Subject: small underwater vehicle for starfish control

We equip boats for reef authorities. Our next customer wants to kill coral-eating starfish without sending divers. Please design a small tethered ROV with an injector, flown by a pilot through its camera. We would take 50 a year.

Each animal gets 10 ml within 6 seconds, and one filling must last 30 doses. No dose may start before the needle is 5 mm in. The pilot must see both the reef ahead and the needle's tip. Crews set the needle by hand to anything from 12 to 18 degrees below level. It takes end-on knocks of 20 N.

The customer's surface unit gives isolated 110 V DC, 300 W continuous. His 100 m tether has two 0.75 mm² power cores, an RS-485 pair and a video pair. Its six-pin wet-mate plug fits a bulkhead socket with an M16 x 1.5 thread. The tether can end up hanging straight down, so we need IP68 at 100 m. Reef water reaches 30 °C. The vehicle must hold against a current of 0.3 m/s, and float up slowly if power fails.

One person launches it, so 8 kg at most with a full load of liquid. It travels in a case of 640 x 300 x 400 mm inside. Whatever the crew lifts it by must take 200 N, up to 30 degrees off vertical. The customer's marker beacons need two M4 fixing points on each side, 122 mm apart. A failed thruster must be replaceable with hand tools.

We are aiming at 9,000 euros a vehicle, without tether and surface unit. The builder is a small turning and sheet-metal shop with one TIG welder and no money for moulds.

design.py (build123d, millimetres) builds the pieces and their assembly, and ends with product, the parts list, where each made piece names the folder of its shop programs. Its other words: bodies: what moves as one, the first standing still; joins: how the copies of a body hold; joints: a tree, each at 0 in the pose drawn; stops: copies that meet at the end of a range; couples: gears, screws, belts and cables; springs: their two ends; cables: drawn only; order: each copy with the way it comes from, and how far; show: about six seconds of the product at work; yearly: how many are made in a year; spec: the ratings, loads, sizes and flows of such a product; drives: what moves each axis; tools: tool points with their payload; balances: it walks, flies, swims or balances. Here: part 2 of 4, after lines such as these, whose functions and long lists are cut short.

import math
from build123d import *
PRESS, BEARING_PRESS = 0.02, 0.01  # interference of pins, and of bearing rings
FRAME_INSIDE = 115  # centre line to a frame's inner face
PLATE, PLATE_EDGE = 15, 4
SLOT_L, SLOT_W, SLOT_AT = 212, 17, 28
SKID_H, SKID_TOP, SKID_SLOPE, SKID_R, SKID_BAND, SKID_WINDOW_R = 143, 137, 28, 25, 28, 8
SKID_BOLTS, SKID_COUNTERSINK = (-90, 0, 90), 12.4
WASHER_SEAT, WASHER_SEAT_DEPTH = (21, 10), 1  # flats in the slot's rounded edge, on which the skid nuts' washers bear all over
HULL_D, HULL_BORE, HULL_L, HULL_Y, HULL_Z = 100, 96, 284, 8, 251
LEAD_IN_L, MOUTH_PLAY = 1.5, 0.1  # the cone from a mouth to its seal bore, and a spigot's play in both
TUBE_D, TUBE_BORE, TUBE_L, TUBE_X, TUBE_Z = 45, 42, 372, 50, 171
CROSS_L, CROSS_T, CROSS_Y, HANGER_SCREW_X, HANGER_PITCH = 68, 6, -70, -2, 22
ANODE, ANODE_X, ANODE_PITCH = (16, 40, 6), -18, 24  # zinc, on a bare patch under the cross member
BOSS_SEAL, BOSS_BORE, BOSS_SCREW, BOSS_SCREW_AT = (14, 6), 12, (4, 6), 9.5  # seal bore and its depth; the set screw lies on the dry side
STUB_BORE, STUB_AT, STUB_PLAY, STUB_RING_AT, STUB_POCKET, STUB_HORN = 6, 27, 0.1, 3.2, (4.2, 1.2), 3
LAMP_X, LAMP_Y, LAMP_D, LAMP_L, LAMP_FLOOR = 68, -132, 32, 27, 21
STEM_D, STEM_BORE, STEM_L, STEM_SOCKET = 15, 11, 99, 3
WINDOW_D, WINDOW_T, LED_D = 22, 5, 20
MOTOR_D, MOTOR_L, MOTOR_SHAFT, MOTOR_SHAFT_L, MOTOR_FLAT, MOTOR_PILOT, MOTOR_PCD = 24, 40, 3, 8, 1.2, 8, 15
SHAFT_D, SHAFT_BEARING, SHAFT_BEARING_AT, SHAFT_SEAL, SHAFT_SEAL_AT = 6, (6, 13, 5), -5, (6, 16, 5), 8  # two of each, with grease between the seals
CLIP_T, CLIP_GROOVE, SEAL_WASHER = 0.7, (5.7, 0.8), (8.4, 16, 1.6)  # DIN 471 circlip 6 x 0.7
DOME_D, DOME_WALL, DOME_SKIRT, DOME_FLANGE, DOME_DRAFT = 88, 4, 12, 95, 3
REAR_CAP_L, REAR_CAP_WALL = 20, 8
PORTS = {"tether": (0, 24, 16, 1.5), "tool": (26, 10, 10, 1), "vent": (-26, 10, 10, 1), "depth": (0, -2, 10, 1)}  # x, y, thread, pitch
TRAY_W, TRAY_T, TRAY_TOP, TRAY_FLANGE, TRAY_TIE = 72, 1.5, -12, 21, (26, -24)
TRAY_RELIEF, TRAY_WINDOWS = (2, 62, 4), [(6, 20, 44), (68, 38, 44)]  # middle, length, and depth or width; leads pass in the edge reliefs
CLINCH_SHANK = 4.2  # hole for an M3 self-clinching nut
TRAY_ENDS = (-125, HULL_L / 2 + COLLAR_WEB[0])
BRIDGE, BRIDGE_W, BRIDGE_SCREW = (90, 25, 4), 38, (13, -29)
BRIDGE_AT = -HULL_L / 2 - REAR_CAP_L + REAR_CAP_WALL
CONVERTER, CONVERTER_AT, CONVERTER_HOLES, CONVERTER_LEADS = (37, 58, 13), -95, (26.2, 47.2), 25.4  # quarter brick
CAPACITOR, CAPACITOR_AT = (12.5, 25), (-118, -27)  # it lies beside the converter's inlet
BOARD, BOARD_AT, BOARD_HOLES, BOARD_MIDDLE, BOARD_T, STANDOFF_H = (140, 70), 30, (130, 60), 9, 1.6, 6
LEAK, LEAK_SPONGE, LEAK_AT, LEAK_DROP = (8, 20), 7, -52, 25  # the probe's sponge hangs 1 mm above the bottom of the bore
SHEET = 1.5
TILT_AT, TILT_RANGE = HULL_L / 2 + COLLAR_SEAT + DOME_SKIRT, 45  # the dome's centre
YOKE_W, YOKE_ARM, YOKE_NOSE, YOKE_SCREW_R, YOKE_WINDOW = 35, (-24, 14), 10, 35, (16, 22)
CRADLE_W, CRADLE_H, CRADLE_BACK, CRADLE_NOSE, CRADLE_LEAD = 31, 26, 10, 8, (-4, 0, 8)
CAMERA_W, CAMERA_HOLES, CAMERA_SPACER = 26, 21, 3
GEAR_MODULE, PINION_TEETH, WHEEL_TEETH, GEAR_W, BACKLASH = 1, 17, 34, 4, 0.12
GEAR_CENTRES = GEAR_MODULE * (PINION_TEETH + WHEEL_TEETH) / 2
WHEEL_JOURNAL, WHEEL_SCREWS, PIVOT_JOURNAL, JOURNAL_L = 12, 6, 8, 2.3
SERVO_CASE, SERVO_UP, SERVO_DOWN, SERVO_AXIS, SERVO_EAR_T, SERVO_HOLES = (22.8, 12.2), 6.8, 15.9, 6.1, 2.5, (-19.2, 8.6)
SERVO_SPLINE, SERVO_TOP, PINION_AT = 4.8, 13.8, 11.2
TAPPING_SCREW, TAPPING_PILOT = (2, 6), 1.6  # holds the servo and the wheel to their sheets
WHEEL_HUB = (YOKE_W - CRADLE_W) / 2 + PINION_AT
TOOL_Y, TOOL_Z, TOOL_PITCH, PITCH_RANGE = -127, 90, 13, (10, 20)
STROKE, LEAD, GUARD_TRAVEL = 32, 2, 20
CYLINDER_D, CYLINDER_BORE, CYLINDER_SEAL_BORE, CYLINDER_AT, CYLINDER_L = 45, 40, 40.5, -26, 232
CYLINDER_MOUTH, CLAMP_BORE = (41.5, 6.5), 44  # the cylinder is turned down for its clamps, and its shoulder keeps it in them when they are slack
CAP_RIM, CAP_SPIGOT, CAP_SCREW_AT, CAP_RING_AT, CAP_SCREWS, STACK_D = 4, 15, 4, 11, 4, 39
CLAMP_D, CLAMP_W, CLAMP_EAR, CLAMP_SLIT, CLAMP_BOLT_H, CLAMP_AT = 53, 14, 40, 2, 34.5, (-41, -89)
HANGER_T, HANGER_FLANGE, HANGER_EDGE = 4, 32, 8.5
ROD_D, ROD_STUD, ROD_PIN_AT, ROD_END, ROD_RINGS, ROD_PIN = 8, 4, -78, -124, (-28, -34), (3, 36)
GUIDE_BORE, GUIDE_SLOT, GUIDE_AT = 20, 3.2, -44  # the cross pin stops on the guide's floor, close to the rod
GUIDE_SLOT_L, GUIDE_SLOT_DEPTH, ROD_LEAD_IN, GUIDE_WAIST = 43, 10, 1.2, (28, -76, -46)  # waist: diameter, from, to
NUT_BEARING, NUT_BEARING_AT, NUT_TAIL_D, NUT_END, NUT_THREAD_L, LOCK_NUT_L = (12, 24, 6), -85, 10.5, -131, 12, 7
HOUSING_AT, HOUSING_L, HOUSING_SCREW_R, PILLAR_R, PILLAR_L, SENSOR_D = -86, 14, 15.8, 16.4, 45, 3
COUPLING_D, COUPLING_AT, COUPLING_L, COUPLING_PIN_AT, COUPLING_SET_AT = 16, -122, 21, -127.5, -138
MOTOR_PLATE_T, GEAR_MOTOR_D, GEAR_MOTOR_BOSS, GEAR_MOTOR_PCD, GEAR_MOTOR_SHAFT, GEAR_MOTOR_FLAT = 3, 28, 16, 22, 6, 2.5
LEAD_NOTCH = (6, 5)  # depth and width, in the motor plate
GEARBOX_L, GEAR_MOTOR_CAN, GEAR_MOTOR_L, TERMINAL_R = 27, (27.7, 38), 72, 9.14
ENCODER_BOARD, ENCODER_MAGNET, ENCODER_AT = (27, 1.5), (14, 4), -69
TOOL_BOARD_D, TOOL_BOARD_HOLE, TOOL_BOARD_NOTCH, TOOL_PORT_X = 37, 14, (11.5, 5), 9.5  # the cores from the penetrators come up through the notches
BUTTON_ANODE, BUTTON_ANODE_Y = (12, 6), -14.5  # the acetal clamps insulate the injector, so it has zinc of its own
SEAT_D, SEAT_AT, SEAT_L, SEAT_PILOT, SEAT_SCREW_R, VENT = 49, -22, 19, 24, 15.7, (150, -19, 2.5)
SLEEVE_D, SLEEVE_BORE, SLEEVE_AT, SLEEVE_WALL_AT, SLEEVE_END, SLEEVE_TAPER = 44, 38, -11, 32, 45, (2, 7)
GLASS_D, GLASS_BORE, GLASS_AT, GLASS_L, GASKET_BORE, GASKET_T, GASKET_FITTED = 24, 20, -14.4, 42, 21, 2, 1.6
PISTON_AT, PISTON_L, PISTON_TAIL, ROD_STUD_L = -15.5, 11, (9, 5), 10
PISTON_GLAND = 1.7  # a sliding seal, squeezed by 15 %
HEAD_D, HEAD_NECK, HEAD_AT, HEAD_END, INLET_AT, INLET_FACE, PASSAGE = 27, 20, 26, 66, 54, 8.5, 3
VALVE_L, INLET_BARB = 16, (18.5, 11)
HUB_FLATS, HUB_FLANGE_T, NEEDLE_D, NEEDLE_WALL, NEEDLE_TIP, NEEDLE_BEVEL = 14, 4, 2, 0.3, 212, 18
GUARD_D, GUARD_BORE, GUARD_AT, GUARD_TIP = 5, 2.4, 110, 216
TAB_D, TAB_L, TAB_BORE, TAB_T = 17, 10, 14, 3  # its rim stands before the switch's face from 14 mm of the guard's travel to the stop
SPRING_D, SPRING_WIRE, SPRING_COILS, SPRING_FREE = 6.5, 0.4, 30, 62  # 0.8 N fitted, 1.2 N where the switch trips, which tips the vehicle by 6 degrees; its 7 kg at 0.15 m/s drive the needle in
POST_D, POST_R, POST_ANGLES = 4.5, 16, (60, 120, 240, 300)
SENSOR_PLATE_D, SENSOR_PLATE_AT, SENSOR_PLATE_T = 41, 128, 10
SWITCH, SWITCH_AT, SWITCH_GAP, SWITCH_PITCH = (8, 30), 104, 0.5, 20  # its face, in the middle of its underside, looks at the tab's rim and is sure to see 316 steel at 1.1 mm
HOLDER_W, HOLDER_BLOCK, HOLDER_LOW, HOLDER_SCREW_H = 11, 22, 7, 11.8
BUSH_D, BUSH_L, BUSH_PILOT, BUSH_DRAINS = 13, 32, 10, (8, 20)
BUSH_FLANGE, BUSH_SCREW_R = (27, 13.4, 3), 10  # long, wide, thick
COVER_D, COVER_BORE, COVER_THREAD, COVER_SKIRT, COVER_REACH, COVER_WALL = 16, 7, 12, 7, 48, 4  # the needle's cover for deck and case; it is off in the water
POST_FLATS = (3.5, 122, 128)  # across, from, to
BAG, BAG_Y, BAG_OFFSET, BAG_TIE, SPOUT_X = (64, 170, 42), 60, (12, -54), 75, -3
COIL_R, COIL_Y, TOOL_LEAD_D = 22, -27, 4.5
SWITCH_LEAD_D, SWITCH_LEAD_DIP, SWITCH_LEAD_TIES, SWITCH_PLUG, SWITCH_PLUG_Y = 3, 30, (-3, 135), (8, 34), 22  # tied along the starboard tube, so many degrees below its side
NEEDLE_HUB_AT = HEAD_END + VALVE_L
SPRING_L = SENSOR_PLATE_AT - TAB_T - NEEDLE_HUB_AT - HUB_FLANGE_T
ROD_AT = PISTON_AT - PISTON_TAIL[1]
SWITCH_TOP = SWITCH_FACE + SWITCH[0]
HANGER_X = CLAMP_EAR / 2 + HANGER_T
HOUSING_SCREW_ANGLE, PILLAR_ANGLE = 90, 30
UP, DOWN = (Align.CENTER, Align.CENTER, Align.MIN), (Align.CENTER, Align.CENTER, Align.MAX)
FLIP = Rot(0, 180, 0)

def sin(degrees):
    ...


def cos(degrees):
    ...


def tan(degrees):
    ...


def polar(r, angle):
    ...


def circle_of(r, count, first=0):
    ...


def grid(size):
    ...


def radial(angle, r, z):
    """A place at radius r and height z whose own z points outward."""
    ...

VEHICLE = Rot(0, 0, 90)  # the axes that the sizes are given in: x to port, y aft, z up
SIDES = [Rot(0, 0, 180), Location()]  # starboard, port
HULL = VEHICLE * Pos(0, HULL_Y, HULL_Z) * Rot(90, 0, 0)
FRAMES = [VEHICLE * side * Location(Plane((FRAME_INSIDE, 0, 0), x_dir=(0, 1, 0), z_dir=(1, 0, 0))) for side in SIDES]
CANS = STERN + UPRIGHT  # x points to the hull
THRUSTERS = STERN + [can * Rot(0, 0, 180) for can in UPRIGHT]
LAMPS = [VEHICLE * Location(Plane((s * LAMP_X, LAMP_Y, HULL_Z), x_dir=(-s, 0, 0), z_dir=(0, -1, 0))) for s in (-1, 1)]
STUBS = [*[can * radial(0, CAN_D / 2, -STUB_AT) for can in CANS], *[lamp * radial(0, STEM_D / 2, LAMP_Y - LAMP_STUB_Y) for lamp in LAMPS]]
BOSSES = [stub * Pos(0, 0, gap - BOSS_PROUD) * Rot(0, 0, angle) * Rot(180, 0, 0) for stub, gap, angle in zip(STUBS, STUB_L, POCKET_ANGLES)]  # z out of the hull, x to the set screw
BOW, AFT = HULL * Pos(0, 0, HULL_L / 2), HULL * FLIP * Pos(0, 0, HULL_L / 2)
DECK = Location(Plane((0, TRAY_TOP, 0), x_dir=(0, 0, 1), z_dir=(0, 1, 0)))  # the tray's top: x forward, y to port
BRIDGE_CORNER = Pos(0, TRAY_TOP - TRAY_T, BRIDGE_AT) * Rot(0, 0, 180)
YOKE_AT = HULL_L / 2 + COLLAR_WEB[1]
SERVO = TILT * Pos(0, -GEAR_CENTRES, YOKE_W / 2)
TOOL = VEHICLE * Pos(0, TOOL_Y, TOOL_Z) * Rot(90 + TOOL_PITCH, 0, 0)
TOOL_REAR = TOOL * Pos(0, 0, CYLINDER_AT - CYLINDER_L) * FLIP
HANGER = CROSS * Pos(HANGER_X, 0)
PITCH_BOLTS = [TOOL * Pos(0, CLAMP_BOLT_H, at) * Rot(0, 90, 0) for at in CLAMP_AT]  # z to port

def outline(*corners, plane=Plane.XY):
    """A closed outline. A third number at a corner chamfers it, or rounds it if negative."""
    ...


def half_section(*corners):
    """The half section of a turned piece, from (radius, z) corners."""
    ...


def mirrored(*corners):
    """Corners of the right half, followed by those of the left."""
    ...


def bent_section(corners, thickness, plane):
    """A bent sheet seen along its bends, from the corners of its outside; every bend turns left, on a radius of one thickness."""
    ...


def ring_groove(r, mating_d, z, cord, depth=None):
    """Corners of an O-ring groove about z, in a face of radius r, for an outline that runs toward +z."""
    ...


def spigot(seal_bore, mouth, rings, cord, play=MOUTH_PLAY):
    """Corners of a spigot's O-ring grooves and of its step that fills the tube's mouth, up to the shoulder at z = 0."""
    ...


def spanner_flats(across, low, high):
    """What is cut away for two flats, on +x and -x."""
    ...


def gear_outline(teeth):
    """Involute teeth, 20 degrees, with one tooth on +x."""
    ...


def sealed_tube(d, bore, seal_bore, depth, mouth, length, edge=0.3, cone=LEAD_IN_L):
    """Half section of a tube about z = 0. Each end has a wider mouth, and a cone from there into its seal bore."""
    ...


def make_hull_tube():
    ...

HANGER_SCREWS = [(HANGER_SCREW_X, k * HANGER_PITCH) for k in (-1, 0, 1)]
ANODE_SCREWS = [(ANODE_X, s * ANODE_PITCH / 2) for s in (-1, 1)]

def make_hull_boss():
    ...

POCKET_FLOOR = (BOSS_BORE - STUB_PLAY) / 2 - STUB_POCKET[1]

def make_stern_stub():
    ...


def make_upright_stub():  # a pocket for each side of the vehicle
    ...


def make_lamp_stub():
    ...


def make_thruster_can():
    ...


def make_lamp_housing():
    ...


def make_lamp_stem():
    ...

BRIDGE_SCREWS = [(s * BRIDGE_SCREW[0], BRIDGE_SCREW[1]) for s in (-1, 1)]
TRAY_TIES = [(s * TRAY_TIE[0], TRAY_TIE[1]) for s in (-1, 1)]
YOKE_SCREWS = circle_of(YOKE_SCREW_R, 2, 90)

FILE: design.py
def dome_section(r, foot=0):
    """Half of a dome of radius r on its drafted skirt, down to z = foot."""
    x, z = polar(r, DOME_DRAFT)
    with BuildSketch(Plane.XZ) as section:
        with BuildLine():
            Polyline((0, DOME_SKIRT + r), (0, foot), (x + (DOME_SKIRT + z - foot) * tan(DOME_DRAFT), foot), (x, DOME_SKIRT + z))
            CenterArc((0, DOME_SKIRT), r, DOME_DRAFT, 90 - DOME_DRAFT)
        make_face()
    return section.sketch


def make_dome():
    with BuildPart() as dome:
        Cylinder(DOME_FLANGE / 2, DOME_WALL, align=UP)
        revolve(dome_section(DOME_D / 2), Axis.Z)
        revolve(dome_section(DOME_D / 2 - DOME_WALL), Axis.Z, mode=Mode.SUBTRACT)
    return dome.part


# ---- Tray and main board
TRAY_CORNERS = [(TRAY_TOP, TRAY_ENDS[0]), (TRAY_TOP, TRAY_ENDS[1]), (TRAY_TOP - TRAY_FLANGE, TRAY_ENDS[1])]
CONVERTER_SCREWS = [(CONVERTER_AT + x, y) for y, x in grid(CONVERTER_HOLES)]
BOARD_MOUNTS = [*grid(BOARD_HOLES), *[(BOARD_MIDDLE, s * BOARD_HOLES[1] / 2) for s in (-1, 1)]]
BOARD_SCREWS = [(BOARD_AT + x, y) for x, y in BOARD_MOUNTS]


def make_tray():  # with the heat bridge, the tie between rear cap and front collar: 150 N when the relief valve opens
    low = TRAY_TOP - TRAY_FLANGE
    with BuildPart() as tray:
        extrude(bent_section(TRAY_CORNERS, TRAY_T, Plane.YZ), TRAY_W / 2, both=True)
        extrude(outline(*mirrored((TRAY_W / 2 - 12, low), (TRAY_W / 2, low + 13), (TRAY_W / 2, 0))), HULL_L, both=True, mode=Mode.INTERSECT)
        with BuildSketch(DECK):
            with Locations(*[(TRAY_RELIEF[0], s * TRAY_W / 2) for s in (-1, 1)]):
                RectangleRounded(TRAY_RELIEF[1], 2 * TRAY_RELIEF[2], 3)
            for middle, length, width in TRAY_WINDOWS:
                with Locations((middle, 0)):
                    RectangleRounded(length, width, 5)
        extrude(amount=-TRAY_T, mode=Mode.SUBTRACT)
        with Locations(*[(x, y, TRAY_ENDS[1]) for x, y in TRAY_TIES]):
            Hole(CLINCH_SHANK / 2, TRAY_T + 1)
        with Locations(*[DECK * Pos(x, y) for x, y in [*CONVERTER_SCREWS, *BOARD_SCREWS, (LEAK_AT, 0)]]):
            Hole(3.4 / 2, TRAY_T + 1)
    return tray.part


def make_heat_bridge():
    long, short, wall = BRIDGE
    with BuildPart() as bridge:
        extrude(outline((0, 0), (short, 0), (short, wall), (wall, wall), (wall, long), (0, long), plane=Plane.YZ), BRIDGE_W / 2, both=True)
        with Locations(*[BRIDGE_CORNER.inverse() * place for place in (*[Pos(x, y, BRIDGE_AT) for x, y in BRIDGE_SCREWS], *[DECK * Pos(x, y, -TRAY_T) for x, y in CONVERTER_SCREWS])]):
            Hole(3.4 / 2, wall + 1)
    return bridge.part


def make_main_board():
    with BuildPart() as board:
        Box(*BOARD, BOARD_T, align=UP)
        with Locations(*BOARD_MOUNTS):
            Hole(3.2 / 2)
    return board.part


# ---- Camera unit
YOKE_PIVOT = TILT_AT - YOKE_AT
YOKE_CORNERS = [(-YOKE_W / 2, YOKE_PIVOT + YOKE_NOSE), (-YOKE_W / 2, 0), (YOKE_W / 2, 0), (YOKE_W / 2, YOKE_PIVOT + YOKE_NOSE)]
YOKE_SERVO = (HULL * Pos(0, 0, YOKE_AT)).inverse() * SERVO


def make_camera_yoke():
    low, high = YOKE_ARM
    knee, tip = YOKE_PIVOT - GEAR_CENTRES + 10, YOKE_PIVOT + YOKE_NOSE
    with BuildPart() as yoke:
        extrude(bent_section(YOKE_CORNERS, SHEET, Plane.XZ), YOKE_SCREW_R, both=True)
        extrude(outline((low, 0), (high, 0), (high, knee), (YOKE_NOSE, tip, -6), (-YOKE_NOSE, tip, -6), (low, knee, -6), plane=Plane.YZ), YOKE_W, both=True, mode=Mode.INTERSECT)
        extrude(outline(*mirrored((6, -YOKE_SCREW_R - 4, -2), (11, low), (11, high), (6, YOKE_SCREW_R + 4, -2))), SHEET, dir=(0, 0, 1))
        with BuildSketch():
            RectangleRounded(*YOKE_WINDOW, 4)
        extrude(amount=SHEET, mode=Mode.SUBTRACT)
        with Locations(*YOKE_SCREWS):
            Hole(3.4 / 2, 2 * SHEET)
        for angle, d in ((0, WHEEL_JOURNAL), (180, PIVOT_JOURNAL)):
            with Locations(radial(angle, YOKE_W / 2, YOKE_PIVOT)):
                Hole(d / 2, 2 * SHEET)
        with Locations(YOKE_SERVO * Pos(SERVO_AXIS - SERVO_CASE[0] / 2, 0)):
            Box(SERVO_CASE[0] + 0.5, SERVO_CASE[1] + 0.5, 4 * SHEET, mode=Mode.SUBTRACT)
        with Locations(*[YOKE_SERVO * Pos(x, 0) for x in SERVO_HOLES]):
            Hole(TAPPING_PILOT / 2, 2 * SHEET)
    return yoke.part


CRADLE_CORNERS = [(-CRADLE_W / 2, CRADLE_NOSE), (-CRADLE_W / 2, -CRADLE_BACK), (CRADLE_W / 2, -CRADLE_BACK), (CRADLE_W / 2, CRADLE_NOSE)]
WHEEL_PAIR, WHEEL_POCKET = [s * WHEEL_SCREWS / 2 for s in (-1, 1)], (4.2, GEAR_W + WHEEL_HUB - SERVO_EAR_T)


def make_camera_cradle():
    with BuildPart() as cradle:
        extrude(bent_section(CRADLE_CORNERS, SHEET, Plane.XZ), CRADLE_H / 2, both=True)
        extrude(outline(*mirrored((CRADLE_H / 2, -CRADLE_BACK), (CRADLE_H / 2, -2), (CRADLE_NOSE, CRADLE_NOSE, -4)), plane=Plane.YZ), CRADLE_W, both=True, mode=Mode.INTERSECT)
        with Locations(*grid((CAMERA_HOLES, CAMERA_HOLES))):
            Hole(2.2 / 2)
        with Locations(CRADLE_LEAD[:2]):
            Hole(CRADLE_LEAD[2] / 2)
        with Locations(*[Pos(0, y) * radial(0, CRADLE_W / 2, 0) for y in WHEEL_PAIR]):
            Hole(TAPPING_PILOT / 2, 2 * SHEET)
        with Locations(radial(180, CRADLE_W / 2, 0)):
            Hole(3.2 / 2, 2 * SHEET)
    return cradle.part


def make_tilt_wheel():
    r = WHEEL_JOURNAL / 2 - 0.05
    with BuildPart() as wheel:
        extrude(gear_outline(WHEEL_TEETH), GEAR_W)
        revolve(half_section((0, -WHEEL_HUB), (r, -WHEEL_HUB, 0.3), (r, JOURNAL_L - WHEEL_HUB), (8, JOURNAL_L - WHEEL_HUB), (8, 0), (0, 0)), Axis.Z)
        with Locations(*[(x, 0, GEAR_W) for x in WHEEL_PAIR]):
            CounterBoreHole(2.2 / 2, WHEEL_POCKET[0] / 2, WHEEL_POCKET[1])
    return wheel.part


def make_tilt_pinion():
    with BuildPart() as pinion:
        extrude(gear_outline(PINION_TEETH), GEAR_W)
        Hole(SERVO_SPLINE / 2 - 0.04, SERVO_TOP - PINION_AT)  # pressed on the servo's 21-tooth spline
        Hole(2.2 / 2)
    return pinion.part


def make_tilt_pivot():
    r = PIVOT_JOURNAL / 2 - 0.05
    with BuildPart() as pivot:
        revolve(half_section((1.6, 0), (r, 0, 0.3), (r, JOURNAL_L), (6.5, JOURNAL_L), (6.5, 4.5, 0.4), (1.6, 4.5)), Axis.Z)
    return pivot.part


# ---- Injector mount
HANGER_PIVOT, HANGER_LOCK = [(HANGER.inverse() * bolt).position for bolt in PITCH_BOLTS]
HANGER_CORNERS = [(0, HANGER_PIVOT.Z - HANGER_EDGE), (0, 0), (-HANGER_FLANGE, 0)]


def make_hanger():
    pivot, lock = (HANGER_PIVOT.Y, HANGER_PIVOT.Z), (HANGER_LOCK.Y, HANGER_LOCK.Z)
    with BuildPart() as hanger:
        extrude(bent_section(HANGER_CORNERS, HANGER_T, Plane.XZ), CROSS_L / 2, both=True)
        extrude(outline((-CROSS_L / 2, pivot[1] - HANGER_EDGE, -5), (pivot[0] + 6, pivot[1] - HANGER_EDGE), (lock[0] - 9, lock[1] - HANGER_EDGE, -5), (CROSS_L / 2, lock[1] - HANGER_EDGE, -5), (CROSS_L / 2, 0), (-CROSS_L / 2, 0), plane=Plane.YZ),
                HANGER_FLANGE, both=True, mode=Mode.INTERSECT)
        with BuildSketch(Plane.YZ):
            with Locations(pivot):
                Circle(5.3 / 2)
            with BuildLine(mode=Mode.PRIVATE) as swing:
                CenterArc(pivot, CLAMP_AT[0] - CLAMP_AT[1], PITCH_RANGE[0], PITCH_RANGE[1] - PITCH_RANGE[0])
            SlotArc(swing.line.edge(), 5.3)
        extrude(amount=-HANGER_T, mode=Mode.SUBTRACT)
        with Locations(*[(x - HANGER_X, y) for x, y in HANGER_SCREWS]):
            Hole(4.5 / 2, HANGER_T + 1)
    return hanger.part


def make_injector_clamp():
    with BuildPart() as clamp:
        with BuildSketch() as sketch:
            Circle(CLAMP_D / 2)
            add(outline(*mirrored((CLAMP_EAR / 2, 0), (CLAMP_EAR / 2, CLAMP_BOLT_H + 6, -3))))
            fillet(sketch.vertices().group_by(Axis.Y)[0], 3.5)
            Circle(CLAMP_BORE / 2, mode=Mode.SUBTRACT)
            Rectangle(CLAMP_SLIT, CLAMP_D, align=(Align.CENTER, Align.MIN), mode=Mode.SUBTRACT)
        extrude(amount=CLAMP_W / 2, both=True)
        with Locations(Pos(0, CLAMP_BOLT_H) * Rot(0, 90, 0)):
            Hole(5.3 / 2)
    return clamp.part


# ---- Injector drive
CAP_SCREW_ANGLES = [45 + 360 / CAP_SCREWS * k for k in range(CAP_SCREWS)]
CLAMP_SEAT_L = CYLINDER_AT - CLAMP_AT[1] + CLAMP_W / 2


def make_injector_cylinder():
    front, shoulder = CYLINDER_L / 2, CYLINDER_L / 2 - CLAMP_SEAT_L
    with BuildPart() as cylinder:
        revolve(sealed_tube(CYLINDER_D, CYLINDER_BORE, CYLINDER_SEAL_BORE, CAP_SPIGOT + 2, CYLINDER_MOUTH, CYLINDER_L), Axis.Z)
        revolve(half_section((CLAMP_BORE / 2, shoulder), (CYLINDER_D, shoulder), (CYLINDER_D, front), (CLAMP_BORE / 2 - 0.3, front), (CLAMP_BORE / 2, front - 0.3)), Axis.Z, mode=Mode.SUBTRACT)
        with Locations(*[radial(angle, CYLINDER_D / 2, s * (CYLINDER_L / 2 - CAP_SCREW_AT)) for angle in CAP_SCREW_ANGLES for s in (-1, 1)]):
            Hole(3.2 / 2, 4)
    return cylinder.part


def cap_spigot():
    return [((CYLINDER_SEAL_BORE - MOUTH_PLAY) / 2, 0.7 - CAP_SPIGOT), *spigot(CYLINDER_SEAL_BORE, CYLINDER_MOUTH, [-CAP_RING_AT], 2), (CYLINDER_D / 2, 0), (CYLINDER_D / 2, CAP_RIM, 0.4)]


def make_injector_front_cap():
    tail, guide, r = HOUSING_AT - CYLINDER_AT, GUIDE_AT - CYLINDER_AT, ROD_D / 2 + 0.05
    grooves = [corner for z in ROD_RINGS[::-1] for corner in ring_groove(r, ROD_D, z - CYLINDER_AT, 1.5)]
    waist = [(d / 2, z - CYLINDER_AT) for d, z in zip((STACK_D, GUIDE_WAIST[0], GUIDE_WAIST[0], STACK_D), sorted(2 * GUIDE_WAIST[1:]))]
    with BuildPart() as cap:
        revolve(half_section((STACK_D / 2, tail, 0.5), *waist, (STACK_D / 2, -CAP_SPIGOT), *cap_spigot(), (SEAT_PILOT / 2, CAP_RIM, 0.3), (SEAT_PILOT / 2, CAP_RIM - 2), (r, CAP_RIM - 2), *grooves[::-1],
                             (r, guide, ROD_LEAD_IN), (GUIDE_BORE / 2, guide), (GUIDE_BORE / 2, tail + 1), (NUT_BEARING[1] / 2 + 0.02, tail + 1), (NUT_BEARING[1] / 2 + 0.02, tail)), Axis.Z)
        with BuildSketch(radial(0, STACK_D / 2, tail), radial(180, STACK_D / 2, tail)):
            SlotOverall(2 * GUIDE_SLOT_L, GUIDE_SLOT)  # the rod's cross pin runs here
        extrude(amount=-GUIDE_SLOT_DEPTH, mode=Mode.SUBTRACT)
        with Locations(*[radial(angle, CYLINDER_MOUTH[0] / 2, -CAP_SCREW_AT) for angle in CAP_SCREW_ANGLES]):
            Hole(3 / 2, 7.5)
        with Locations(*[(x, y, CAP_RIM) for x, y in circle_of(SEAT_SCREW_R, 4)]):
            Hole(3 / 2, 6)
        with Locations(*[(x, y, tail) for x, y in circle_of(HOUSING_SCREW_R, 3, HOUSING_SCREW_ANGLE)]):
            Hole(3 / 2, 7)
    return cap.part


TOOL_PORTS = [(s * TOOL_PORT_X, 0) for s in (-1, 1)]
TOOL_BOARD_HOLES = circle_of(TOOL_BOARD_HOLE, 2, 90)


def make_injector_rear_cap():
    with BuildPart() as cap:
        revolve(half_section((0, -CAP_SPIGOT), (STACK_D / 2, -CAP_SPIGOT), *cap_spigot(), (0, CAP_RIM)), Axis.Z)
        with Locations(*[radial(angle, CYLINDER_MOUTH[0] / 2, -CAP_SCREW_AT) for angle in CAP_SCREW_ANGLES]):
            Hole(3 / 2, 7)
        with Locations(*TOOL_PORTS):
            Hole(8 / 2)
        with Locations((0, BUTTON_ANODE_Y, CAP_RIM)):
            Hole(3 / 2, 5)
        with Locations(*[(x, y, -CAP_SPIGOT) for x, y in TOOL_BOARD_HOLES]):
            Hole(2.5 / 2, 7)
    return cap.part


def make_bearing_seat():
    floor = NUT_BEARING_AT - 2 * NUT_BEARING[2] - HOUSING_AT
    with BuildPart() as seat:
        revolve(half_section((10.3, -HOUSING_L, 0.3), (STACK_D / 2, -HOUSING_L, 0.5), (STACK_D / 2, 0, 0.5), (NUT_BEARING[1] / 2, 0, 0.3), (NUT_BEARING[1] / 2, floor), (10.3, floor)), Axis.Z)
        with Locations(*circle_of(HOUSING_SCREW_R, 3, HOUSING_SCREW_ANGLE)):
            Hole(3.2 / 2)
        with Locations((HOUSING_SCREW_R, 0)):
            Hole(SENSOR_D / 2 + 0.05)
        with Locations(*[(x, y, -HOUSING_L) for x, y in circle_of(PILLAR_R, 3, PILLAR_ANGLE)]):
            Hole(2.5 / 2, 7)
    return seat.part


NUT_FLANGE, NUT_SHOULDER = 2, 15.5


def make_drive_nut():
    r, end, back = NUT_BEARING[0] / 2, NUT_END - NUT_BEARING_AT, -2 * NUT_BEARING[2] - LOCK_NUT_L - 1
    with BuildPart() as nut:
        revolve(half_section((ROD_D / 2 + 0.15, end), (NUT_TAIL_D / 2 - 0.02, end, 0.3), (NUT_TAIL_D / 2 - 0.02, back - 0.8), (r, back), (r, 0), (NUT_SHOULDER / 2, 0), (NUT_SHOULDER / 2, NUT_FLANGE, 0.3),
                             (ROD_D / 2, NUT_FLANGE), (ROD_D / 2, NUT_FLANGE - NUT_THREAD_L), (ROD_D / 2 + 0.15, NUT_FLANGE - NUT_THREAD_L - 1)), Axis.Z)
        with Locations(radial(0, r, COUPLING_PIN_AT - NUT_BEARING_AT)):
            Hole(2.5 / 2)
    return nut.part


LOCK_NUT_FLATS = 16


def make_lock_nut():
    with BuildPart() as nut:
        with BuildSketch():
            RegularPolygon(LOCK_NUT_FLATS / 2, 6, major_radius=False)
        extrude(amount=LOCK_NUT_L / 2)
        Cylinder(NUT_SHOULDER / 2, LOCK_NUT_L, align=UP)
        Hole(NUT_BEARING[0] / 2)
    return nut.part


ROD_THREAD_AT, ROD_LAND = ROD_PIN_AT - 6.5, ROD_D - 0.05


def make_rod():
    r, end, thread = ROD_D / 2, ROD_END - ROD_AT, ROD_THREAD_AT - ROD_AT
    with BuildPart() as rod:
        revolve(half_section((0, end), (r, end, 1.2), (r, thread), (2.6, thread), (2.6, thread + 3), (ROD_LAND / 2, thread + 3), (ROD_LAND / 2, 0, 0.6), (1.45, 0), (1.45, 1.3), (ROD_STUD / 2, 1.3), (ROD_STUD / 2, ROD_STUD_L, 0.5), (0, ROD_STUD_L)), Axis.Z)
        with Locations(radial(0, r, ROD_PIN_AT - ROD_AT)):
            Hole((ROD_PIN[0] - PRESS) / 2)
    return rod.part


def make_coupling():
    step = NUT_END - COUPLING_AT - 0.5
    with BuildPart() as coupling:
        revolve(half_section((GEAR_MOTOR_SHAFT / 2 + 0.01, -COUPLING_L, 0.3), (COUPLING_D / 2, -COUPLING_L, 0.4), (COUPLING_D / 2, 0, 0.4), (NUT_TAIL_D / 2, 0, 0.3), (NUT_TAIL_D / 2, step), (GEAR_MOTOR_SHAFT / 2 + 0.01, step)), Axis.Z)
        with Locations(radial(0, COUPLING_D / 2, COUPLING_PIN_AT - COUPLING_AT)):
            Hole((2.5 - PRESS) / 2)
        with Locations(radial(0, COUPLING_D / 2, COUPLING_SET_AT - COUPLING_AT)):
            Hole(4 / 2, COUPLING_D / 2)
    return coupling.part


GEAR_MOTOR_SCREWS = circle_of(GEAR_MOTOR_PCD / 2, 4, 45)


def make_motor_plate():
    with BuildPart() as plate:
        revolve(half_section((GEAR_MOTOR_BOSS / 2 + 0.05, 0, 0.3), (STACK_D / 2, 0, 0.3), (STACK_D / 2, MOTOR_PLATE_T, 0.3), (GEAR_MOTOR_BOSS / 2 + 0.05, MOTOR_PLATE_T)), Axis.Z)
        with BuildSketch():
            with Locations((STACK_D / 2, 0)):
                SlotOverall(2 * LEAD_NOTCH[0], LEAD_NOTCH[1])  # the home sensor's lead is laid in here with its plug on
        extrude(amount=MOTOR_PLATE_T, mode=Mode.SUBTRACT)
        with Locations(*GEAR_MOTOR_SCREWS):
            Hole(3.2 / 2)
        with Locations(*circle_of(PILLAR_R, 3, PILLAR_ANGLE)):
            Hole(2.7 / 2)
    return plate.part


def make_injector_board():
    with BuildPart() as board:
        with BuildSketch():
            Circle(TOOL_BOARD_D / 2)
            with PolarLocations(TOOL_BOARD_D / 2, 2):
                SlotOverall(TOOL_BOARD_D - 2 * TOOL_BOARD_NOTCH[0], TOOL_BOARD_NOTCH[1], mode=Mode.SUBTRACT)
        extrude(amount=BOARD_T)
        with Locations(*TOOL_BOARD_HOLES):
            Hole(2.7 / 2)
    return board.part


# ---- Syringe
POSTS = [polar(POST_R, angle) for angle in POST_ANGLES]


def make_syringe_seat():
    recess, floor, relief = SLEEVE_AT - SEAT_AT, GLASS_AT - GASKET_FITTED - SEAT_AT, SLEEVE_D / 2 + 0.1
    with BuildPart() as seat:
        revolve(half_section((6, -1.5), (SEAT_PILOT / 2 - 0.05, -1.5, 0.3), (SEAT_PILOT / 2 - 0.05, 0), (SEAT_D / 2, 0, 1), (SEAT_D / 2, SEAT_L, 0.5), (SLEEVE_D / 2, SEAT_L), (SLEEVE_D / 2, recess + 2),
                             (relief, recess + 2), (relief, recess), (GLASS_D / 2 + 0.1, recess, 0.4), (GLASS_D / 2 + 0.1, floor), (6, floor)), Axis.Z)
        with Locations(*circle_of(SEAT_SCREW_R, 4)):
            Hole(3.2 / 2)
        with Locations(*POSTS):
            Hole(3 / 2)
        with Locations(radial(VENT[0], SEAT_D / 2, VENT[1] - SEAT_AT)):
            Hole(VENT[2] / 2, SEAT_D / 2)  # the sea stands behind the piston
    return seat.part


SLEEVE_GAP = 0.5  # the sleeve bears on the gaskets; the posts lock it at the nearest half turn, which leaves them squeezed by 11 to 29 %

def make_sleeve():
    wall, end = SLEEVE_WALL_AT - SLEEVE_AT, SLEEVE_END - SLEEVE_AT
    with BuildPart() as sleeve:
        revolve(half_section((SLEEVE_BORE / 2, SLEEVE_GAP, 0.3), (SLEEVE_D / 2, SLEEVE_GAP, 0.7), (SLEEVE_D / 2, end - SLEEVE_TAPER[1]), (SLEEVE_D / 2 - SLEEVE_TAPER[0], end),
                             (HEAD_NECK / 2 + 0.1, end, 0.4), (HEAD_NECK / 2 + 0.1, wall, 0.4), (SLEEVE_BORE / 2, wall)), Axis.Z)
        with Locations(*POSTS):
            Hole(POST_D / 2 + 0.1)
    return sleeve.part


def make_gasket():
    with BuildPart() as gasket:
        Cylinder(GLASS_D / 2, GASKET_T, align=UP)
        Hole(GASKET_BORE / 2)  # squeezed, it stays clear of the piston
    return gasket.part


PISTON_RING_AT = 6.5


def make_piston():
    r, hub, tail = GLASS_BORE / 2 - 0.1, PISTON_TAIL[0] / 2, -PISTON_TAIL[1]
    with BuildPart() as piston:
        revolve(half_section((0, tail), (hub, tail, 0.4), (hub, 0), (r, 0, 0.4), *ring_groove(r, GLASS_BORE, PISTON_RING_AT, 2, PISTON_GLAND), (r, PISTON_L, 0.8), (0, PISTON_L)), Axis.Z)
        with Locations((0, 0, tail)):
            Cylinder(ROD_STUD / 2, ROD_STUD_L + 0.7, align=UP, mode=Mode.SUBTRACT)
    return piston.part


def make_collecting_head():
    floor, flange, end = GLASS_AT + GLASS_L + GASKET_FITTED - HEAD_AT, SLEEVE_WALL_AT - HEAD_AT, HEAD_END - HEAD_AT
    with BuildPart() as head:
        revolve(half_section((GLASS_D / 2 + 0.1, 0, 0.3), (HEAD_D / 2, 0), (HEAD_D / 2, flange, 0.3), (HEAD_NECK / 2, flange), (HEAD_NECK / 2, end, 2), (6 / 2, end), (6 / 2, end - 6.5),
                             (PASSAGE / 2, end - 8.5), (PASSAGE / 2, floor), (GLASS_D / 2 + 0.1, floor)), Axis.Z)
        with Locations(radial(0, INLET_FACE, INLET_AT - HEAD_AT)):
            CounterBoreHole(5 / 2, 5, 0, 5)
            Hole(PASSAGE / 2, INLET_FACE)
    return head.part


NEEDLE_SOCKET = 1


def make_needle_hub():  # a box spanner reaches it over the needle, between the posts
    top = GUARD_AT - GUARD_TRAVEL - NEEDLE_HUB_AT
    with BuildPart() as hub:
        revolve(half_section((0, -6), (3, -6, 0.6), (3, -1.6), (2.3, -1.6), (2.3, 0), (GUARD_D / 2, 0), (GUARD_D / 2, top, 0.3), (0, top)), Axis.Z)
        extrude(hexagon(HUB_FLATS), HUB_FLANGE_T)
        with Locations((0, 0, top)):
            CounterBoreHole(1.4 / 2, NEEDLE_D / 2 + 0.05, top - NEEDLE_SOCKET)
    return hub.part


NEEDLE_L = NEEDLE_TIP - NEEDLE_HUB_AT - NEEDLE_SOCKET


def make_needle():  # the point is ground
    with BuildPart() as needle:
        Cylinder(NEEDLE_D / 2, NEEDLE_L + NEEDLE_D / tan(NEEDLE_BEVEL), align=UP)
        Hole(NEEDLE_D / 2 - NEEDLE_WALL)
        split(bisect_by=Plane((0, 0, NEEDLE_L), z_dir=(-cos(NEEDLE_BEVEL), 0, sin(NEEDLE_BEVEL))), keep=Keep.BOTTOM)
    return needle.part


def make_guard():
    with BuildPart() as guard:
        Cylinder(GUARD_D / 2, GUARD_TIP - GUARD_AT, align=UP)
        Hole(GUARD_BORE / 2)
    return guard.part


def make_sensing_tab():
    with BuildPart() as tab:
        revolve(half_section((GUARD_D / 2 + 0.05, 0), (TAB_BORE / 2, 0), (TAB_BORE / 2, TAB_T - TAB_L), (TAB_D / 2, TAB_T - TAB_L, 0.3), (TAB_D / 2, TAB_T, 0.3), (GUARD_D / 2 + 0.05, TAB_T)), Axis.Z)
    return tab.part


def make_guard_spring():
    with BuildPart() as spring:
        Cylinder(SPRING_D / 2, SPRING_L, align=UP)
        Hole(SPRING_D / 2 - SPRING_WIRE)
    return spring.part


POST_L = SENSOR_PLATE_AT - SLEEVE_AT


def make_post():
    with BuildPart() as post:
        revolve(half_section((0, -8), (3 / 2, -8, 0.4), (3 / 2, -1.3), (1.15, -1.3), (1.15, 0), (POST_D / 2, 0), (POST_D / 2, POST_L), (0, POST_L)), Axis.Z)
        with Locations((0, 0, POST_L)):
            Hole(3 / 2, 7)
        add(spanner_flats(*POST_FLATS), mode=Mode.SUBTRACT)
    return post.part


def make_sensor_plate():
    with BuildPart() as plate:
        revolve(half_section((BUSH_PILOT / 2, 0), (SENSOR_PLATE_D / 2, 0, 0.8), (SENSOR_PLATE_D / 2, SENSOR_PLATE_T, 0.8), (BUSH_PILOT / 2, SENSOR_PLATE_T)), Axis.Z)
        with Locations(*[(x, y, SENSOR_PLATE_T) for x, y in POSTS]):
            CounterSinkHole(3.2 / 2, 6.7 / 2, None, 90)
        with Locations((0, HOLDER_SCREW_H), *circle_of(BUSH_SCREW_R, 2)):
            Hole(3 / 2)
        with Locations((0, SWITCH_TOP)):
            Box(HOLDER_W + 0.1, SENSOR_PLATE_D, SENSOR_PLATE_T, align=(Align.CENTER, Align.MIN, Align.MIN), mode=Mode.SUBTRACT)
    return plate.part


HOLDER_AT = SENSOR_PLATE_AT + SENSOR_PLATE_T
SWITCH_SCREWS = [SWITCH_AT + s * SWITCH_PITCH / 2 for s in (-1, 1)]


def make_switch_holder():
    """A block on the sensor plate, whose tongue reaches back through the plate's notch and carries the switch."""
    top, tip = SENSOR_PLATE_D / 2, SWITCH_AT - SWITCH[1] / 2 - HOLDER_AT
    with BuildPart() as holder:
        extrude(outline((HOLDER_LOW, 0), (SWITCH_TOP, 0), (SWITCH_TOP, tip), (top, tip), (top, HOLDER_BLOCK), (HOLDER_LOW, HOLDER_BLOCK), plane=Plane.YZ), HOLDER_W / 2, both=True)
        with Locations((0, HOLDER_SCREW_H, HOLDER_BLOCK), *[radial(90, top, z - HOLDER_AT) for z in SWITCH_SCREWS]):
            CounterSinkHole(3.2 / 2, 6.7 / 2, HOLDER_BLOCK, 90)
    return holder.part


def make_guard_bush():
    r, pilot, (long, wide, thick) = GUARD_D / 2 + 0.1, BUSH_PILOT / 2 - 0.03, BUSH_FLANGE
    with BuildPart() as bush:
        revolve(half_section((r, -SENSOR_PLATE_T, 0.3), (pilot, -SENSOR_PLATE_T, 0.6), (pilot, 0), (long / 2, 0), (long / 2, thick, 0.4), (BUSH_D / 2, thick), (BUSH_D / 2, BUSH_L - 8), (COVER_THREAD / 2 - 0.8, BUSH_L - 8),
                             (COVER_THREAD / 2 - 0.8, BUSH_L - 6.5), (COVER_THREAD / 2, BUSH_L - 6.5), (COVER_THREAD / 2, BUSH_L, 0.6), (r, BUSH_L)), Axis.Z)
        add(spanner_flats(wide, 0, thick), mode=Mode.SUBTRACT)
        with Locations(*circle_of(BUSH_SCREW_R, 2, 90)):
            Hole(3.4 / 2)
        with Locations(*[radial(180, BUSH_D / 2, z) for z in BUSH_DRAINS]):
            Hole(2.5 / 2, BUSH_D / 2)
    return bush.part


def make_needle_cover():  # it stops on the end of the guard's bush, and leaves the guard free inside
    r, thread, end = COVER_D / 2, COVER_THREAD / 2, COVER_REACH + COVER_WALL
    with BuildPart() as cover:
        revolve(half_section((thread, -COVER_SKIRT), (r, -COVER_SKIRT, 0.5), (r, end, 2), (0, end), (0, COVER_REACH), (COVER_BORE / 2, COVER_REACH), (COVER_BORE / 2, 0),
                             (thread + 0.1, 0), (thread + 0.1, -1.5), (thread, -1.5)), Axis.Z)
    return cover.part


# ---- Standard parts
KEY = {2: 1.5, 2.5: 2, 3: 2.5, 4: 3, 5: 4}
SMALL_KEY = {3: 2, 4: 2.5, 5: 3}


def hexagon(flats, z=0):
    with BuildSketch(Plane.XY.offset(z)) as sketch:
        RegularPolygon(flats / 2, 6, major_radius=False)
    return sketch.sketch


def socket_screw(d, length, head, key, depth):
    """head: the half section's corners from the shank outward and up to the top face."""
    with BuildPart() as screw:
        revolve(half_section((0, -length), (d / 2, -length, 0.1 * d), *head, (0, head[-1][1])), Axis.Z)
        extrude(hexagon(key, head[-1][1]), -depth, mode=Mode.SUBTRACT)
    return screw.part


def make_cap_screw(d, length):
    r = {2: 3.8, 2.5: 4.5, 3: 5.5, 4: 7, 5: 8.5}[d] / 2
    return socket_screw(d, length, [(d / 2, 0), (r, 0), (r, d, 0.1 * d)], KEY[d], 0.55 * d)


def make_button_screw(d, length):
    return socket_screw(d, length, [(d / 2, 0), (0.95 * d, 0), (0.95 * d, 0.1 * d), (0.75 * d, 0.38 * d), (0.42 * d, 0.55 * d)], SMALL_KEY[d], 0.35 * d)


def make_countersunk_screw(d, length):
    return socket_screw(d, length, [(d / 2, -0.62 * d), (1.12 * d, 0)], SMALL_KEY[d], 0.44 * d)


def make_set_screw(d, length):
    return socket_screw(d, length, [(d / 2, 0)], d / 2, 0.4 * length)


def cross_screw(d, length, point_length, head):
    """A screw that cuts its own thread; head as for socket_screw."""
    with BuildPart() as screw:
        revolve(half_section((0, -length), (0.1 * d, -length), (d / 2, point_length - length), *head, (0, head[-1][1])), Axis.Z)
        with Locations((0, 0, head[-1][1])):
            for turn in (0, 90):
                Box(0.8 * d, 0.2 * d, 0.45 * d, rotation=(0, 0, turn), align=DOWN, mode=Mode.SUBTRACT)
    return screw.part


def make_tapping_screw(d, length):
    return cross_screw(d, length, 0.8 * d, [(d / 2, 0), (0.95 * d, 0), (0.95 * d, 0.48 * d), (0.65 * d, 0.83 * d)])


def make_wood_screw(d, length):
    return cross_screw(d, length, 1.2 * d, [(d / 2, -d / 2), (d, 0)])


def make_circlip():
    inner, back, lug, wide, gap = CLIP_GROOVE[0] / 2, 1.3, 2.7, 2.4, 1.5
    with BuildPart() as clip:
        with BuildSketch():
            with Locations((0, 0.2 * back)):
                Circle(inner + 0.8 * back)
            with Locations((0, -0.6 * inner)):
                Rectangle(gap + 2 * wide, inner + lug, align=(Align.CENTER, Align.MAX))
            Circle(inner + lug, mode=Mode.INTERSECT)
            Circle(inner, mode=Mode.SUBTRACT)
            Rectangle(gap, inner + 2 * lug, align=(Align.CENTER, Align.MAX), mode=Mode.SUBTRACT)
            with Locations(*[(s * (gap + wide) / 2, -3.9) for s in (-1, 1)]):
                Circle(0.6, mode=Mode.SUBTRACT)  # for the pliers
        extrude(amount=CLIP_T)
    return clip.part


def make_nut(d, dome):
    flats, body, high = {4: (7, 3.2, 5), 5: (8, 4.7, 6.2)}[d]
    with BuildPart() as nut:
        extrude(hexagon(flats), body)
        Cylinder(0.47 * flats, 4.7 if dome else high, align=UP)
        if dome:
            with Locations((0, 0, 4.7)):
                Sphere(0.47 * flats)
        Hole(d / 2, 4.8 if dome else high)
    return nut.part


def make_plain_nut(d, flats, high):
    with BuildPart() as nut:
        extrude(hexagon(flats), high)
        Hole(d / 2)
    return nut.part


def make_clinch_nut():
    with BuildPart() as nut:
        Cylinder(6.3 / 2, 1.5, align=UP)
        Cylinder(CLINCH_SHANK / 2, 0.9, align=DOWN)
        Hole(3 / 2)
    return nut.part


def make_grommet():
    hole, bore, d, flange = CRADLE_LEAD[2], 5, 12, 1.8
    with BuildPart() as grommet:
        revolve(half_section((bore / 2, flange, -0.2 * flange), (d / 2, flange, -0.4 * flange), (d / 2, 0, -0.4 * flange), (hole / 2, 0), (hole / 2, -SHEET),
                             (d / 2, -SHEET, -0.4 * flange), (d / 2, -SHEET - flange, -0.4 * flange), (bore / 2, -SHEET - flange, -0.2 * flange)), Axis.Z)
    return grommet.part


def make_sleeve_part(bore, d, length):
    """Washers, spacers, bearing rings, glass."""
    with BuildPart() as part:
        Cylinder(d / 2, length, align=UP)
        if bore:
            Hole(bore / 2)
    return part.part


def make_dowel(d, length):
    with BuildPart() as pin:
        revolve(half_section((0, 0), (d / 2, 0, 0.1 * d), (d / 2, length, 0.1 * d), (0, length)), Axis.Z)
    return pin.part


def make_o_ring(bore, cord):
    with BuildPart() as ring:
        Torus((bore + cord) / 2, cord / 2)
    return ring.part


STANDOFF_STUD = 6


def make_standoff(d, pitch, flats, length, depth):
    with BuildPart() as standoff:
        Cylinder(0.59 * flats, length, align=UP)
        chamfer(standoff.edges().filter_by(GeomType.CIRCLE), 0.08 * flats)
        with BuildSketch():
            RegularPolygon(flats / 2, 6, major_radius=False, rotation=30)
        extrude(amount=length, mode=Mode.INTERSECT)
        with Locations((0, 0, length)):
            Cylinder(d / 2, depth, align=DOWN, mode=Mode.SUBTRACT)
        Cylinder(d / 2 - 0.65 * pitch, 1.5 * pitch, align=DOWN)  # undercut
        with Locations((0, 0, -1.5 * pitch)):
            Cylinder(d / 2, STANDOFF_STUD - 1.5 * pitch, align=DOWN)
        chamfer(standoff.edges().group_by(Axis.Z)[0], 0.6 * pitch)
    return standoff.part


BOARD_STANDOFF, TOOL_STANDOFF, PILLAR = (3, 0.5, 5.5, STANDOFF_H, 4.5), (2.5, 0.45, 5, STANDOFF_H, 4.5), (2.5, 0.45, 5, PILLAR_L, 7)
PROBE_STANDOFF = (3, 0.5, 5.5, LEAK_DROP, 7)


def make_block(size, radius=1):
    """A potted or shrink-wrapped electronic unit, its length along x."""
    with BuildPart() as block:
        Box(size[1], size[0], size[2], align=UP)
        fillet(block.edges().filter_by(Axis.Z), radius)
    return block.part


# ---- Bought units
def make_thruster_motor():
    with BuildPart() as motor:
        revolve(half_section((0, -MOTOR_L), (MOTOR_D / 2, -MOTOR_L, 1), (MOTOR_D / 2, 0, 0.5), (MOTOR_PILOT / 2, 0), (MOTOR_PILOT / 2, 1.5), (MOTOR_SHAFT / 2 + 0.1, 1.5), (MOTOR_SHAFT / 2 + 0.1, -5), (0, -5)), Axis.Z)
        with Locations(*circle_of(MOTOR_PCD / 2, 2, 90)):
            Hole(2.5 / 2, 4)
    return motor.part


def make_motor_shaft(d, length, flat, flat_length):
    with BuildPart() as shaft:
        revolve(half_section((0, -5), (d / 2, -5), (d / 2, length, 0.4), (0, length)), Axis.Z)
        with Locations((flat + d / 2, 0, length)):
            Box(d, d, flat_length, align=DOWN, mode=Mode.SUBTRACT)
    return shaft.part


def make_shaft_seal():
    bore, d, width = SHAFT_SEAL
    with BuildPart() as seal:
        revolve(half_section((bore / 2 + 0.6, 0), (d / 2, 0, 0.4), (d / 2, width), (d / 2 - 1.2, width), (d / 2 - 1.2, 1.5), (bore / 2 + 1.3, 1.5), (bore / 2 + 1.3, width - 0.7), (bore / 2, width - 0.7), (bore / 2, 2.5)), Axis.Z)
    return seal.part


def make_gearbox():
    with BuildPart() as box:
        Cylinder(GEAR_MOTOR_D / 2, GEARBOX_L, align=DOWN)
        chamfer(box.edges(), 0.4)
        with BuildSketch(Plane.XY.offset(-6), Plane.XY.offset(2 - GEARBOX_L)):
            Circle(GEAR_MOTOR_D / 2)
            Circle(GEAR_MOTOR_D / 2 - 0.4, mode=Mode.SUBTRACT)
        extrude(amount=0.5, mode=Mode.SUBTRACT)  # joints of front cover, ring gear and motor flange
        Cylinder(GEAR_MOTOR_BOSS / 2, 2, align=UP)
        with Locations(*GEAR_MOTOR_SCREWS):
            Hole(3 / 2, 5)
        Hole(GEAR_MOTOR_SHAFT / 2 + 0.1, 5)
    return box.part


def make_gear_motor():
    d, length = GEAR_MOTOR_CAN
    with BuildPart() as motor:
        with Locations((0, 0, -GEARBOX_L)):
            Cylinder(d / 2, length, align=DOWN)
        fillet(motor.edges().group_by(Axis.Z)[0], 0.03 * d)
        with Locations((0, 0, -GEARBOX_L - 0.55 * length)):
            Cylinder(d / 2 + 0.08, 0.6 * length)  # flux ring
        with Locations((0, 0, -GEARBOX_L - length)):
            Cylinder(0.16 * d, 2, align=DOWN)  # rear bearing
        with Locations(*[(s * TERMINAL_R, 0, -GEAR_MOTOR_L) for s in (-1, 1)]):
            Box(0.5, 0.09 * d, GEAR_MOTOR_L - GEARBOX_L - length, align=UP)
        with Locations((0, 0, ENCODER_AT)):
            Cylinder(ENCODER_BOARD[0] / 2, ENCODER_BOARD[1], align=UP)
            Cylinder(ENCODER_MAGNET[0] / 2, ENCODER_MAGNET[1], align=DOWN)
    return motor.part


def make_servo_case():
    middle = SERVO_AXIS - SERVO_CASE[0] / 2
    with BuildPart() as case:
        with Locations((middle, 0, -SERVO_DOWN)):
            Box(*SERVO_CASE, SERVO_UP + SERVO_DOWN, align=UP)
        fillet(case.edges().filter_by(Axis.Z), 0.6)
        with Locations((middle, 0)):
            Box(32.3, SERVO_CASE[1], SERVO_EAR_T, align=UP)
        with Locations((0, 0, SERVO_UP)):
            Cylinder(5.8, 4, align=UP)
        with Locations((-6.6, 0, SERVO_UP)):
            Cylinder(2.8, 4, align=UP)
        with Locations((0, 0, SERVO_UP + 4)):
            Hole(SERVO_SPLINE / 2 + 0.2, 2)
        with Locations(*[(x, 0) for x in SERVO_HOLES]):
            Hole(2.1 / 2)
    return case.part


def make_servo_output():
    with BuildPart() as output:
        with Locations((0, 0, SERVO_TOP)):
            Cylinder(SERVO_SPLINE / 2, 5, align=DOWN)
            Hole(2 / 2, 4.3)
    return output.part


def make_camera():
    with BuildPart() as camera:
        Box(CAMERA_W, CAMERA_W, BOARD_T, align=UP)
        Box(14, 14, 7, align=UP)
        revolve(half_section((0, 7), (6, 7), (6, 17), (7.5, 17), (7.5, 23, 0.6), (5.5, 23), (4, 21.5), (0, 22.3)), Axis.Z)
        with Locations(*grid((CAMERA_HOLES, CAMERA_HOLES))):
            Hole(2.2 / 2)
    return camera.part


def make_converter():
    with BuildPart() as converter:
        Box(CONVERTER[1], CONVERTER[0], CONVERTER[2], align=UP)
        fillet(converter.edges().filter_by(Axis.Z), 2)
        with Locations(*[(x, y) for y, x in grid(CONVERTER_HOLES)]):
            Hole(3 / 2, 6)
    return converter.part


def make_capacitor():
    with BuildPart() as capacitor:
        Cylinder(CAPACITOR[0] / 2, CAPACITOR[1], align=UP)
        fillet(capacitor.edges().filter_by(GeomType.CIRCLE), 0.8)
    return capacitor.part


def make_leak_probe():
    width, length = LEAK
    with BuildPart() as probe:
        with Locations((-width / 2, 0)):
            Box(length, width, BOARD_T, align=(Align.MIN, Align.CENTER, Align.MIN))
        with Locations((length - width, 0, BOARD_T)):
            Box(width, width, LEAK_SPONGE, align=UP)
        Hole(3.2 / 2)
    return probe.part


def make_anode():
    with BuildPart() as anode:
        Box(*ANODE, align=DOWN)
        fillet(anode.edges().filter_by(Axis.Z), 4)
        with Locations(*[Pos(0, y, -ANODE[2]) * FLIP for _, y in ANODE_SCREWS]):
            CounterSinkHole(4.5 / 2, 9 / 2, None, 90)
    return anode.part


def make_led_module():
    with BuildPart() as module:
        revolve(half_section((0, 0), (LED_D / 2, 0), (LED_D / 2, 1.6), (4, 1.6), (LED_D / 2 - 0.5, 7.5), (LED_D / 2 - 0.5, 8.5), (LED_D / 2 - 1.5, 8.5), (2.5, 3), (0, 4)), Axis.Z)
    return module.part


def make_bulkhead(thread, length, flats, high, nose, nose_length, bore):
    """A fitting that screws into a wall and seals on an O-ring under its hexagon."""
    with BuildPart() as fitting:
        Cylinder(thread / 2, length, align=DOWN)
        extrude(hexagon(flats), high)
        revolve(half_section((0, high), (nose / 2, high), (nose / 2, high + nose_length, 0.6), (0, high + nose_length)), Axis.Z)
        if bore:
            Hole(bore / 2)
    return fitting.part


def make_tether_connector():
    with BuildPart() as connector:
        add(make_bulkhead(PORTS["tether"][2], 12, 20, 7, 18, 16, 0))
        with Locations((0, 0, 23)):
            Hole(7, 8)
        with Locations((0, 0, 15)):
            with PolarLocations(4.3, 6):
                Cylinder(0.8, 6, align=UP)
        with Locations((6.8, 0, 15)):
            Box(1.6, 2, 8, align=UP)  # key
    return connector.part


def make_outlet_valve():
    with BuildPart() as valve:
        Cylinder(6 / 2, 5.5, align=DOWN)
        extrude(hexagon(11), 6)
        Cylinder(5.3, VALVE_L, align=UP)
        with Locations((0, 0, VALVE_L)):
            Hole(6 / 2, 7)
        Hole(1)
    return valve.part


def make_inlet_valve():
    high, barb = INLET_BARB
    with BuildPart() as valve:
        Cylinder(5 / 2, 4, align=DOWN)
        extrude(hexagon(8), 6)
        revolve(half_section((0, 0), (3.8, 0), (3.8, high + 3.5, 1), (0, high + 3.5)), Axis.Z)
        with Locations(Pos(0, 0, high) * Rot(0, -90, 0)):
            Cylinder(2.2, barb, align=UP)
            Cylinder(1, barb, align=UP, mode=Mode.SUBTRACT)
        with Locations((0, 0, high + 1)):
            Cylinder(1, high + 5, align=DOWN, mode=Mode.SUBTRACT)
    return valve.part


def make_proximity_switch():
    side, length = SWITCH
    with BuildPart() as switch:
        Box(side, side, length, align=(Align.CENTER, Align.MIN, Align.CENTER))
        chamfer(switch.edges().filter_by(Axis.Z), 0.4)
        with Locations(Rot(90, 0, 0)):
            Cylinder(6.5 / 2, 0.1, align=DOWN, mode=Mode.SUBTRACT)  # the sensing face
        with Locations(*[radial(90, side, z - SWITCH_AT) for z in SWITCH_SCREWS]):
            Hole(3 / 2, 5.5)
    return switch.part


def make_switch_plug():
    """Plug and socket, mated, each moulded on its half of the lead."""
    (d, length), r = SWITCH_PLUG, SWITCH_LEAD_D / 2
    with BuildPart() as plug:
        revolve(half_section((r, 0), (r + 1, 0), (d / 2, 4), (d / 2, 0.4 * length), (d / 2 - 0.4, 0.4 * length + 0.4), (d / 2, 0.4 * length + 0.8), (d / 2, 0.6 * length), (r + 0.7, length), (r, length)), Axis.Z)
    return plug.part


BAG_SLOT = -TUBE_D / 2 - 5  # the ties pass through the bag's tab here


def make_bag():
    width, length, high = BAG
    with BuildPart() as bag:
        for wall, mode in ((0, Mode.ADD), (0.6, Mode.SUBTRACT)):
            with BuildPart(mode=mode) as pouch:
                with Locations((BAG_OFFSET[0], 0, BAG_OFFSET[1])):
                    Box(width - 2 * wall, length - 2 * wall, high - 2 * wall)
                fillet(pouch.edges(), 14 - wall)
        with Locations((0, 0, BAG_OFFSET[1] + high / 2 - 0.3)):
            Box(1.6, length - 6, 9, align=UP)
        with Locations(*[(0, s * BAG_TIE, BAG_SLOT) for s in (-1, 1)]):
            Box(3, 6, 2, align=DOWN, mode=Mode.SUBTRACT)
        with Locations(Pos(SPOUT_X, 0.5 - length / 2, BAG_OFFSET[1]) * Rot(90, 0, 0)):
            Cylinder(2.2, 12, align=UP)
            Hole(1.2, 13)
    return bag.part


def tube_tie(held, drop, width, head_angle, head):
    """A tie round a lower tube and round something of diameter "held", whose centre lies so far along z."""
    with BuildPart() as tie:
        for grow, mode in ((1.3, Mode.ADD), (0, Mode.SUBTRACT)):
            r, small = TUBE_D / 2 + grow, held / 2 + grow
            angle = -math.degrees(math.asin((r - small) / -drop))
            with BuildSketch(Plane.XZ):
                Circle(r)
                with Locations((0, drop)):
                    Circle(small)
                add(outline(*mirrored(polar(r, angle), (small * cos(angle), drop + small * sin(angle)))))
            extrude(amount=width / 2, both=True, mode=mode)
        with Locations(Rot(0, head_angle, 0) * Pos(TUBE_D / 2 + 0.3, 0, 0)):
            Box(*head, align=(Align.MIN, Align.CENTER, Align.CENTER))
    return tie.part


def make_bag_tie():
    return tube_tie(3, BAG_SLOT + 1.3, 4.8, 0, (5, 7.9, 8))


def make_lead_tie():
    return tube_tie(SWITCH_LEAD_D, -(TUBE_D + SWITCH_LEAD_D) / 2, 3.6, 125, (4.5, 6, 5.5))


def make_coil_tie():
    with BuildPart() as tie:
        with BuildSketch(Plane.XZ):
            SlotOverall(3 * TOOL_LEAD_D + 3, TOOL_LEAD_D + 2.2, rotation=90)
            SlotOverall(3 * TOOL_LEAD_D + 1, TOOL_LEAD_D + 0.2, rotation=90, mode=Mode.SUBTRACT)
        extrude(amount=1.25, both=True)
        with Locations((-TOOL_LEAD_D / 2 - 2.4, 0, -3)):
            Box(3.6, 4.6, 4.6)
    return tie.part


if __name__ == "__main__":
    m3x5, m3x6, m3x8, m3x10 = [make_button_screw(3, length) for length in (5, 6, 8, 10)]
    m25x6, tapping_screw = make_cap_screw(2.5, 6), make_tapping_screw(*TAPPING_SCREW)
    m2_nut, m3_nut = make_plain_nut(2, 4, 1.6), make_plain_nut(3, 5.5, 2.4)
    m4x12, m4_nut, m5_nut, m5_washer = make_cap_screw(4, 12), make_nut(4, False), make_nut(5, False), make_sleeve_part(5.3, 10, 1)
    copies = lambda piece, places: [place * piece for place in places]
    within = lambda places, *inner: [place * spot for place in places for spot in inner]
    at = lambda place, spots, z: [place * Pos(x, y, z) for x, y in spots]
    tool = lambda z: TOOL * Pos(0, 0, z)
    port = lambda name: AFT * Pos(*PORTS[name][:2], REAR_CAP_L)
    loops, deck, cap_ends = within(FRAMES, Pos(0, SKID_H)), HULL * DECK, [tool(CYLINDER_AT), TOOL_REAR]
    bolt_line = lambda z, flip: within([VEHICLE * side for side in SIDES], *[Pos(FRAME_INSIDE + PLATE / 2, y, z) * flip for y in SKID_BOLTS])
    bearings = [tool(NUT_BEARING_AT - k * NUT_BEARING[2]) for k in (2, 1)]
    cap_screws = [end * radial(angle, d / 2, -CAP_SCREW_AT) for end, d in zip(cap_ends, (CLAMP_BORE, CYLINDER_D)) for angle in CAP_SCREW_ANGLES]
    shaft_bearings = within(THRUSTERS, *[Pos(0, 0, SHAFT_BEARING_AT + k * SHAFT_BEARING[2]) for k in (0, 1)])
    probe = deck * Pos(LEAK_AT, 0, -TRAY_T) * Rot(180, 0, 0)
    bolt_seat, nut_seat = SKID_H - SKID_BAND + (SKID_COUNTERSINK - 2.24 * 5) / 2, SKID_H + SLOT_AT - WASHER_SEAT_DEPTH

    assembly = Compound(children=[
        HULL * make_hull_tube(),  # Hull tube-1
        *copies(make_hull_boss(), BOSSES),  # Hull boss
        *copies(make_stern_stub(), STUBS[:2]),  # Stern stub
        *copies(make_upright_stub(), STUBS[2:4]),  # Upright stub
        *copies(make_thruster_can(), CANS),  # Thruster can
        *copies(make_lamp_stub(), STUBS[4:]),  # Lamp stub
        *copies(make_lamp_stem(), within(LAMPS, Pos(0, 0, STEM_SOCKET - LAMP_L))),  # Lamp stem
        *copies(make_lamp_housing(), LAMPS),  # Lamp housing
        *copies(make_o_ring(11.5, 1.5), within(BOSSES, Pos(0, 0, -STUB_RING_AT))),  # Stub ring
        *copies(make_set_screw(*BOSS_SCREW), within(BOSSES, radial(0, POCKET_FLOOR + BOSS_SCREW[1], -BOSS_SCREW_AT))),  # Stub screw
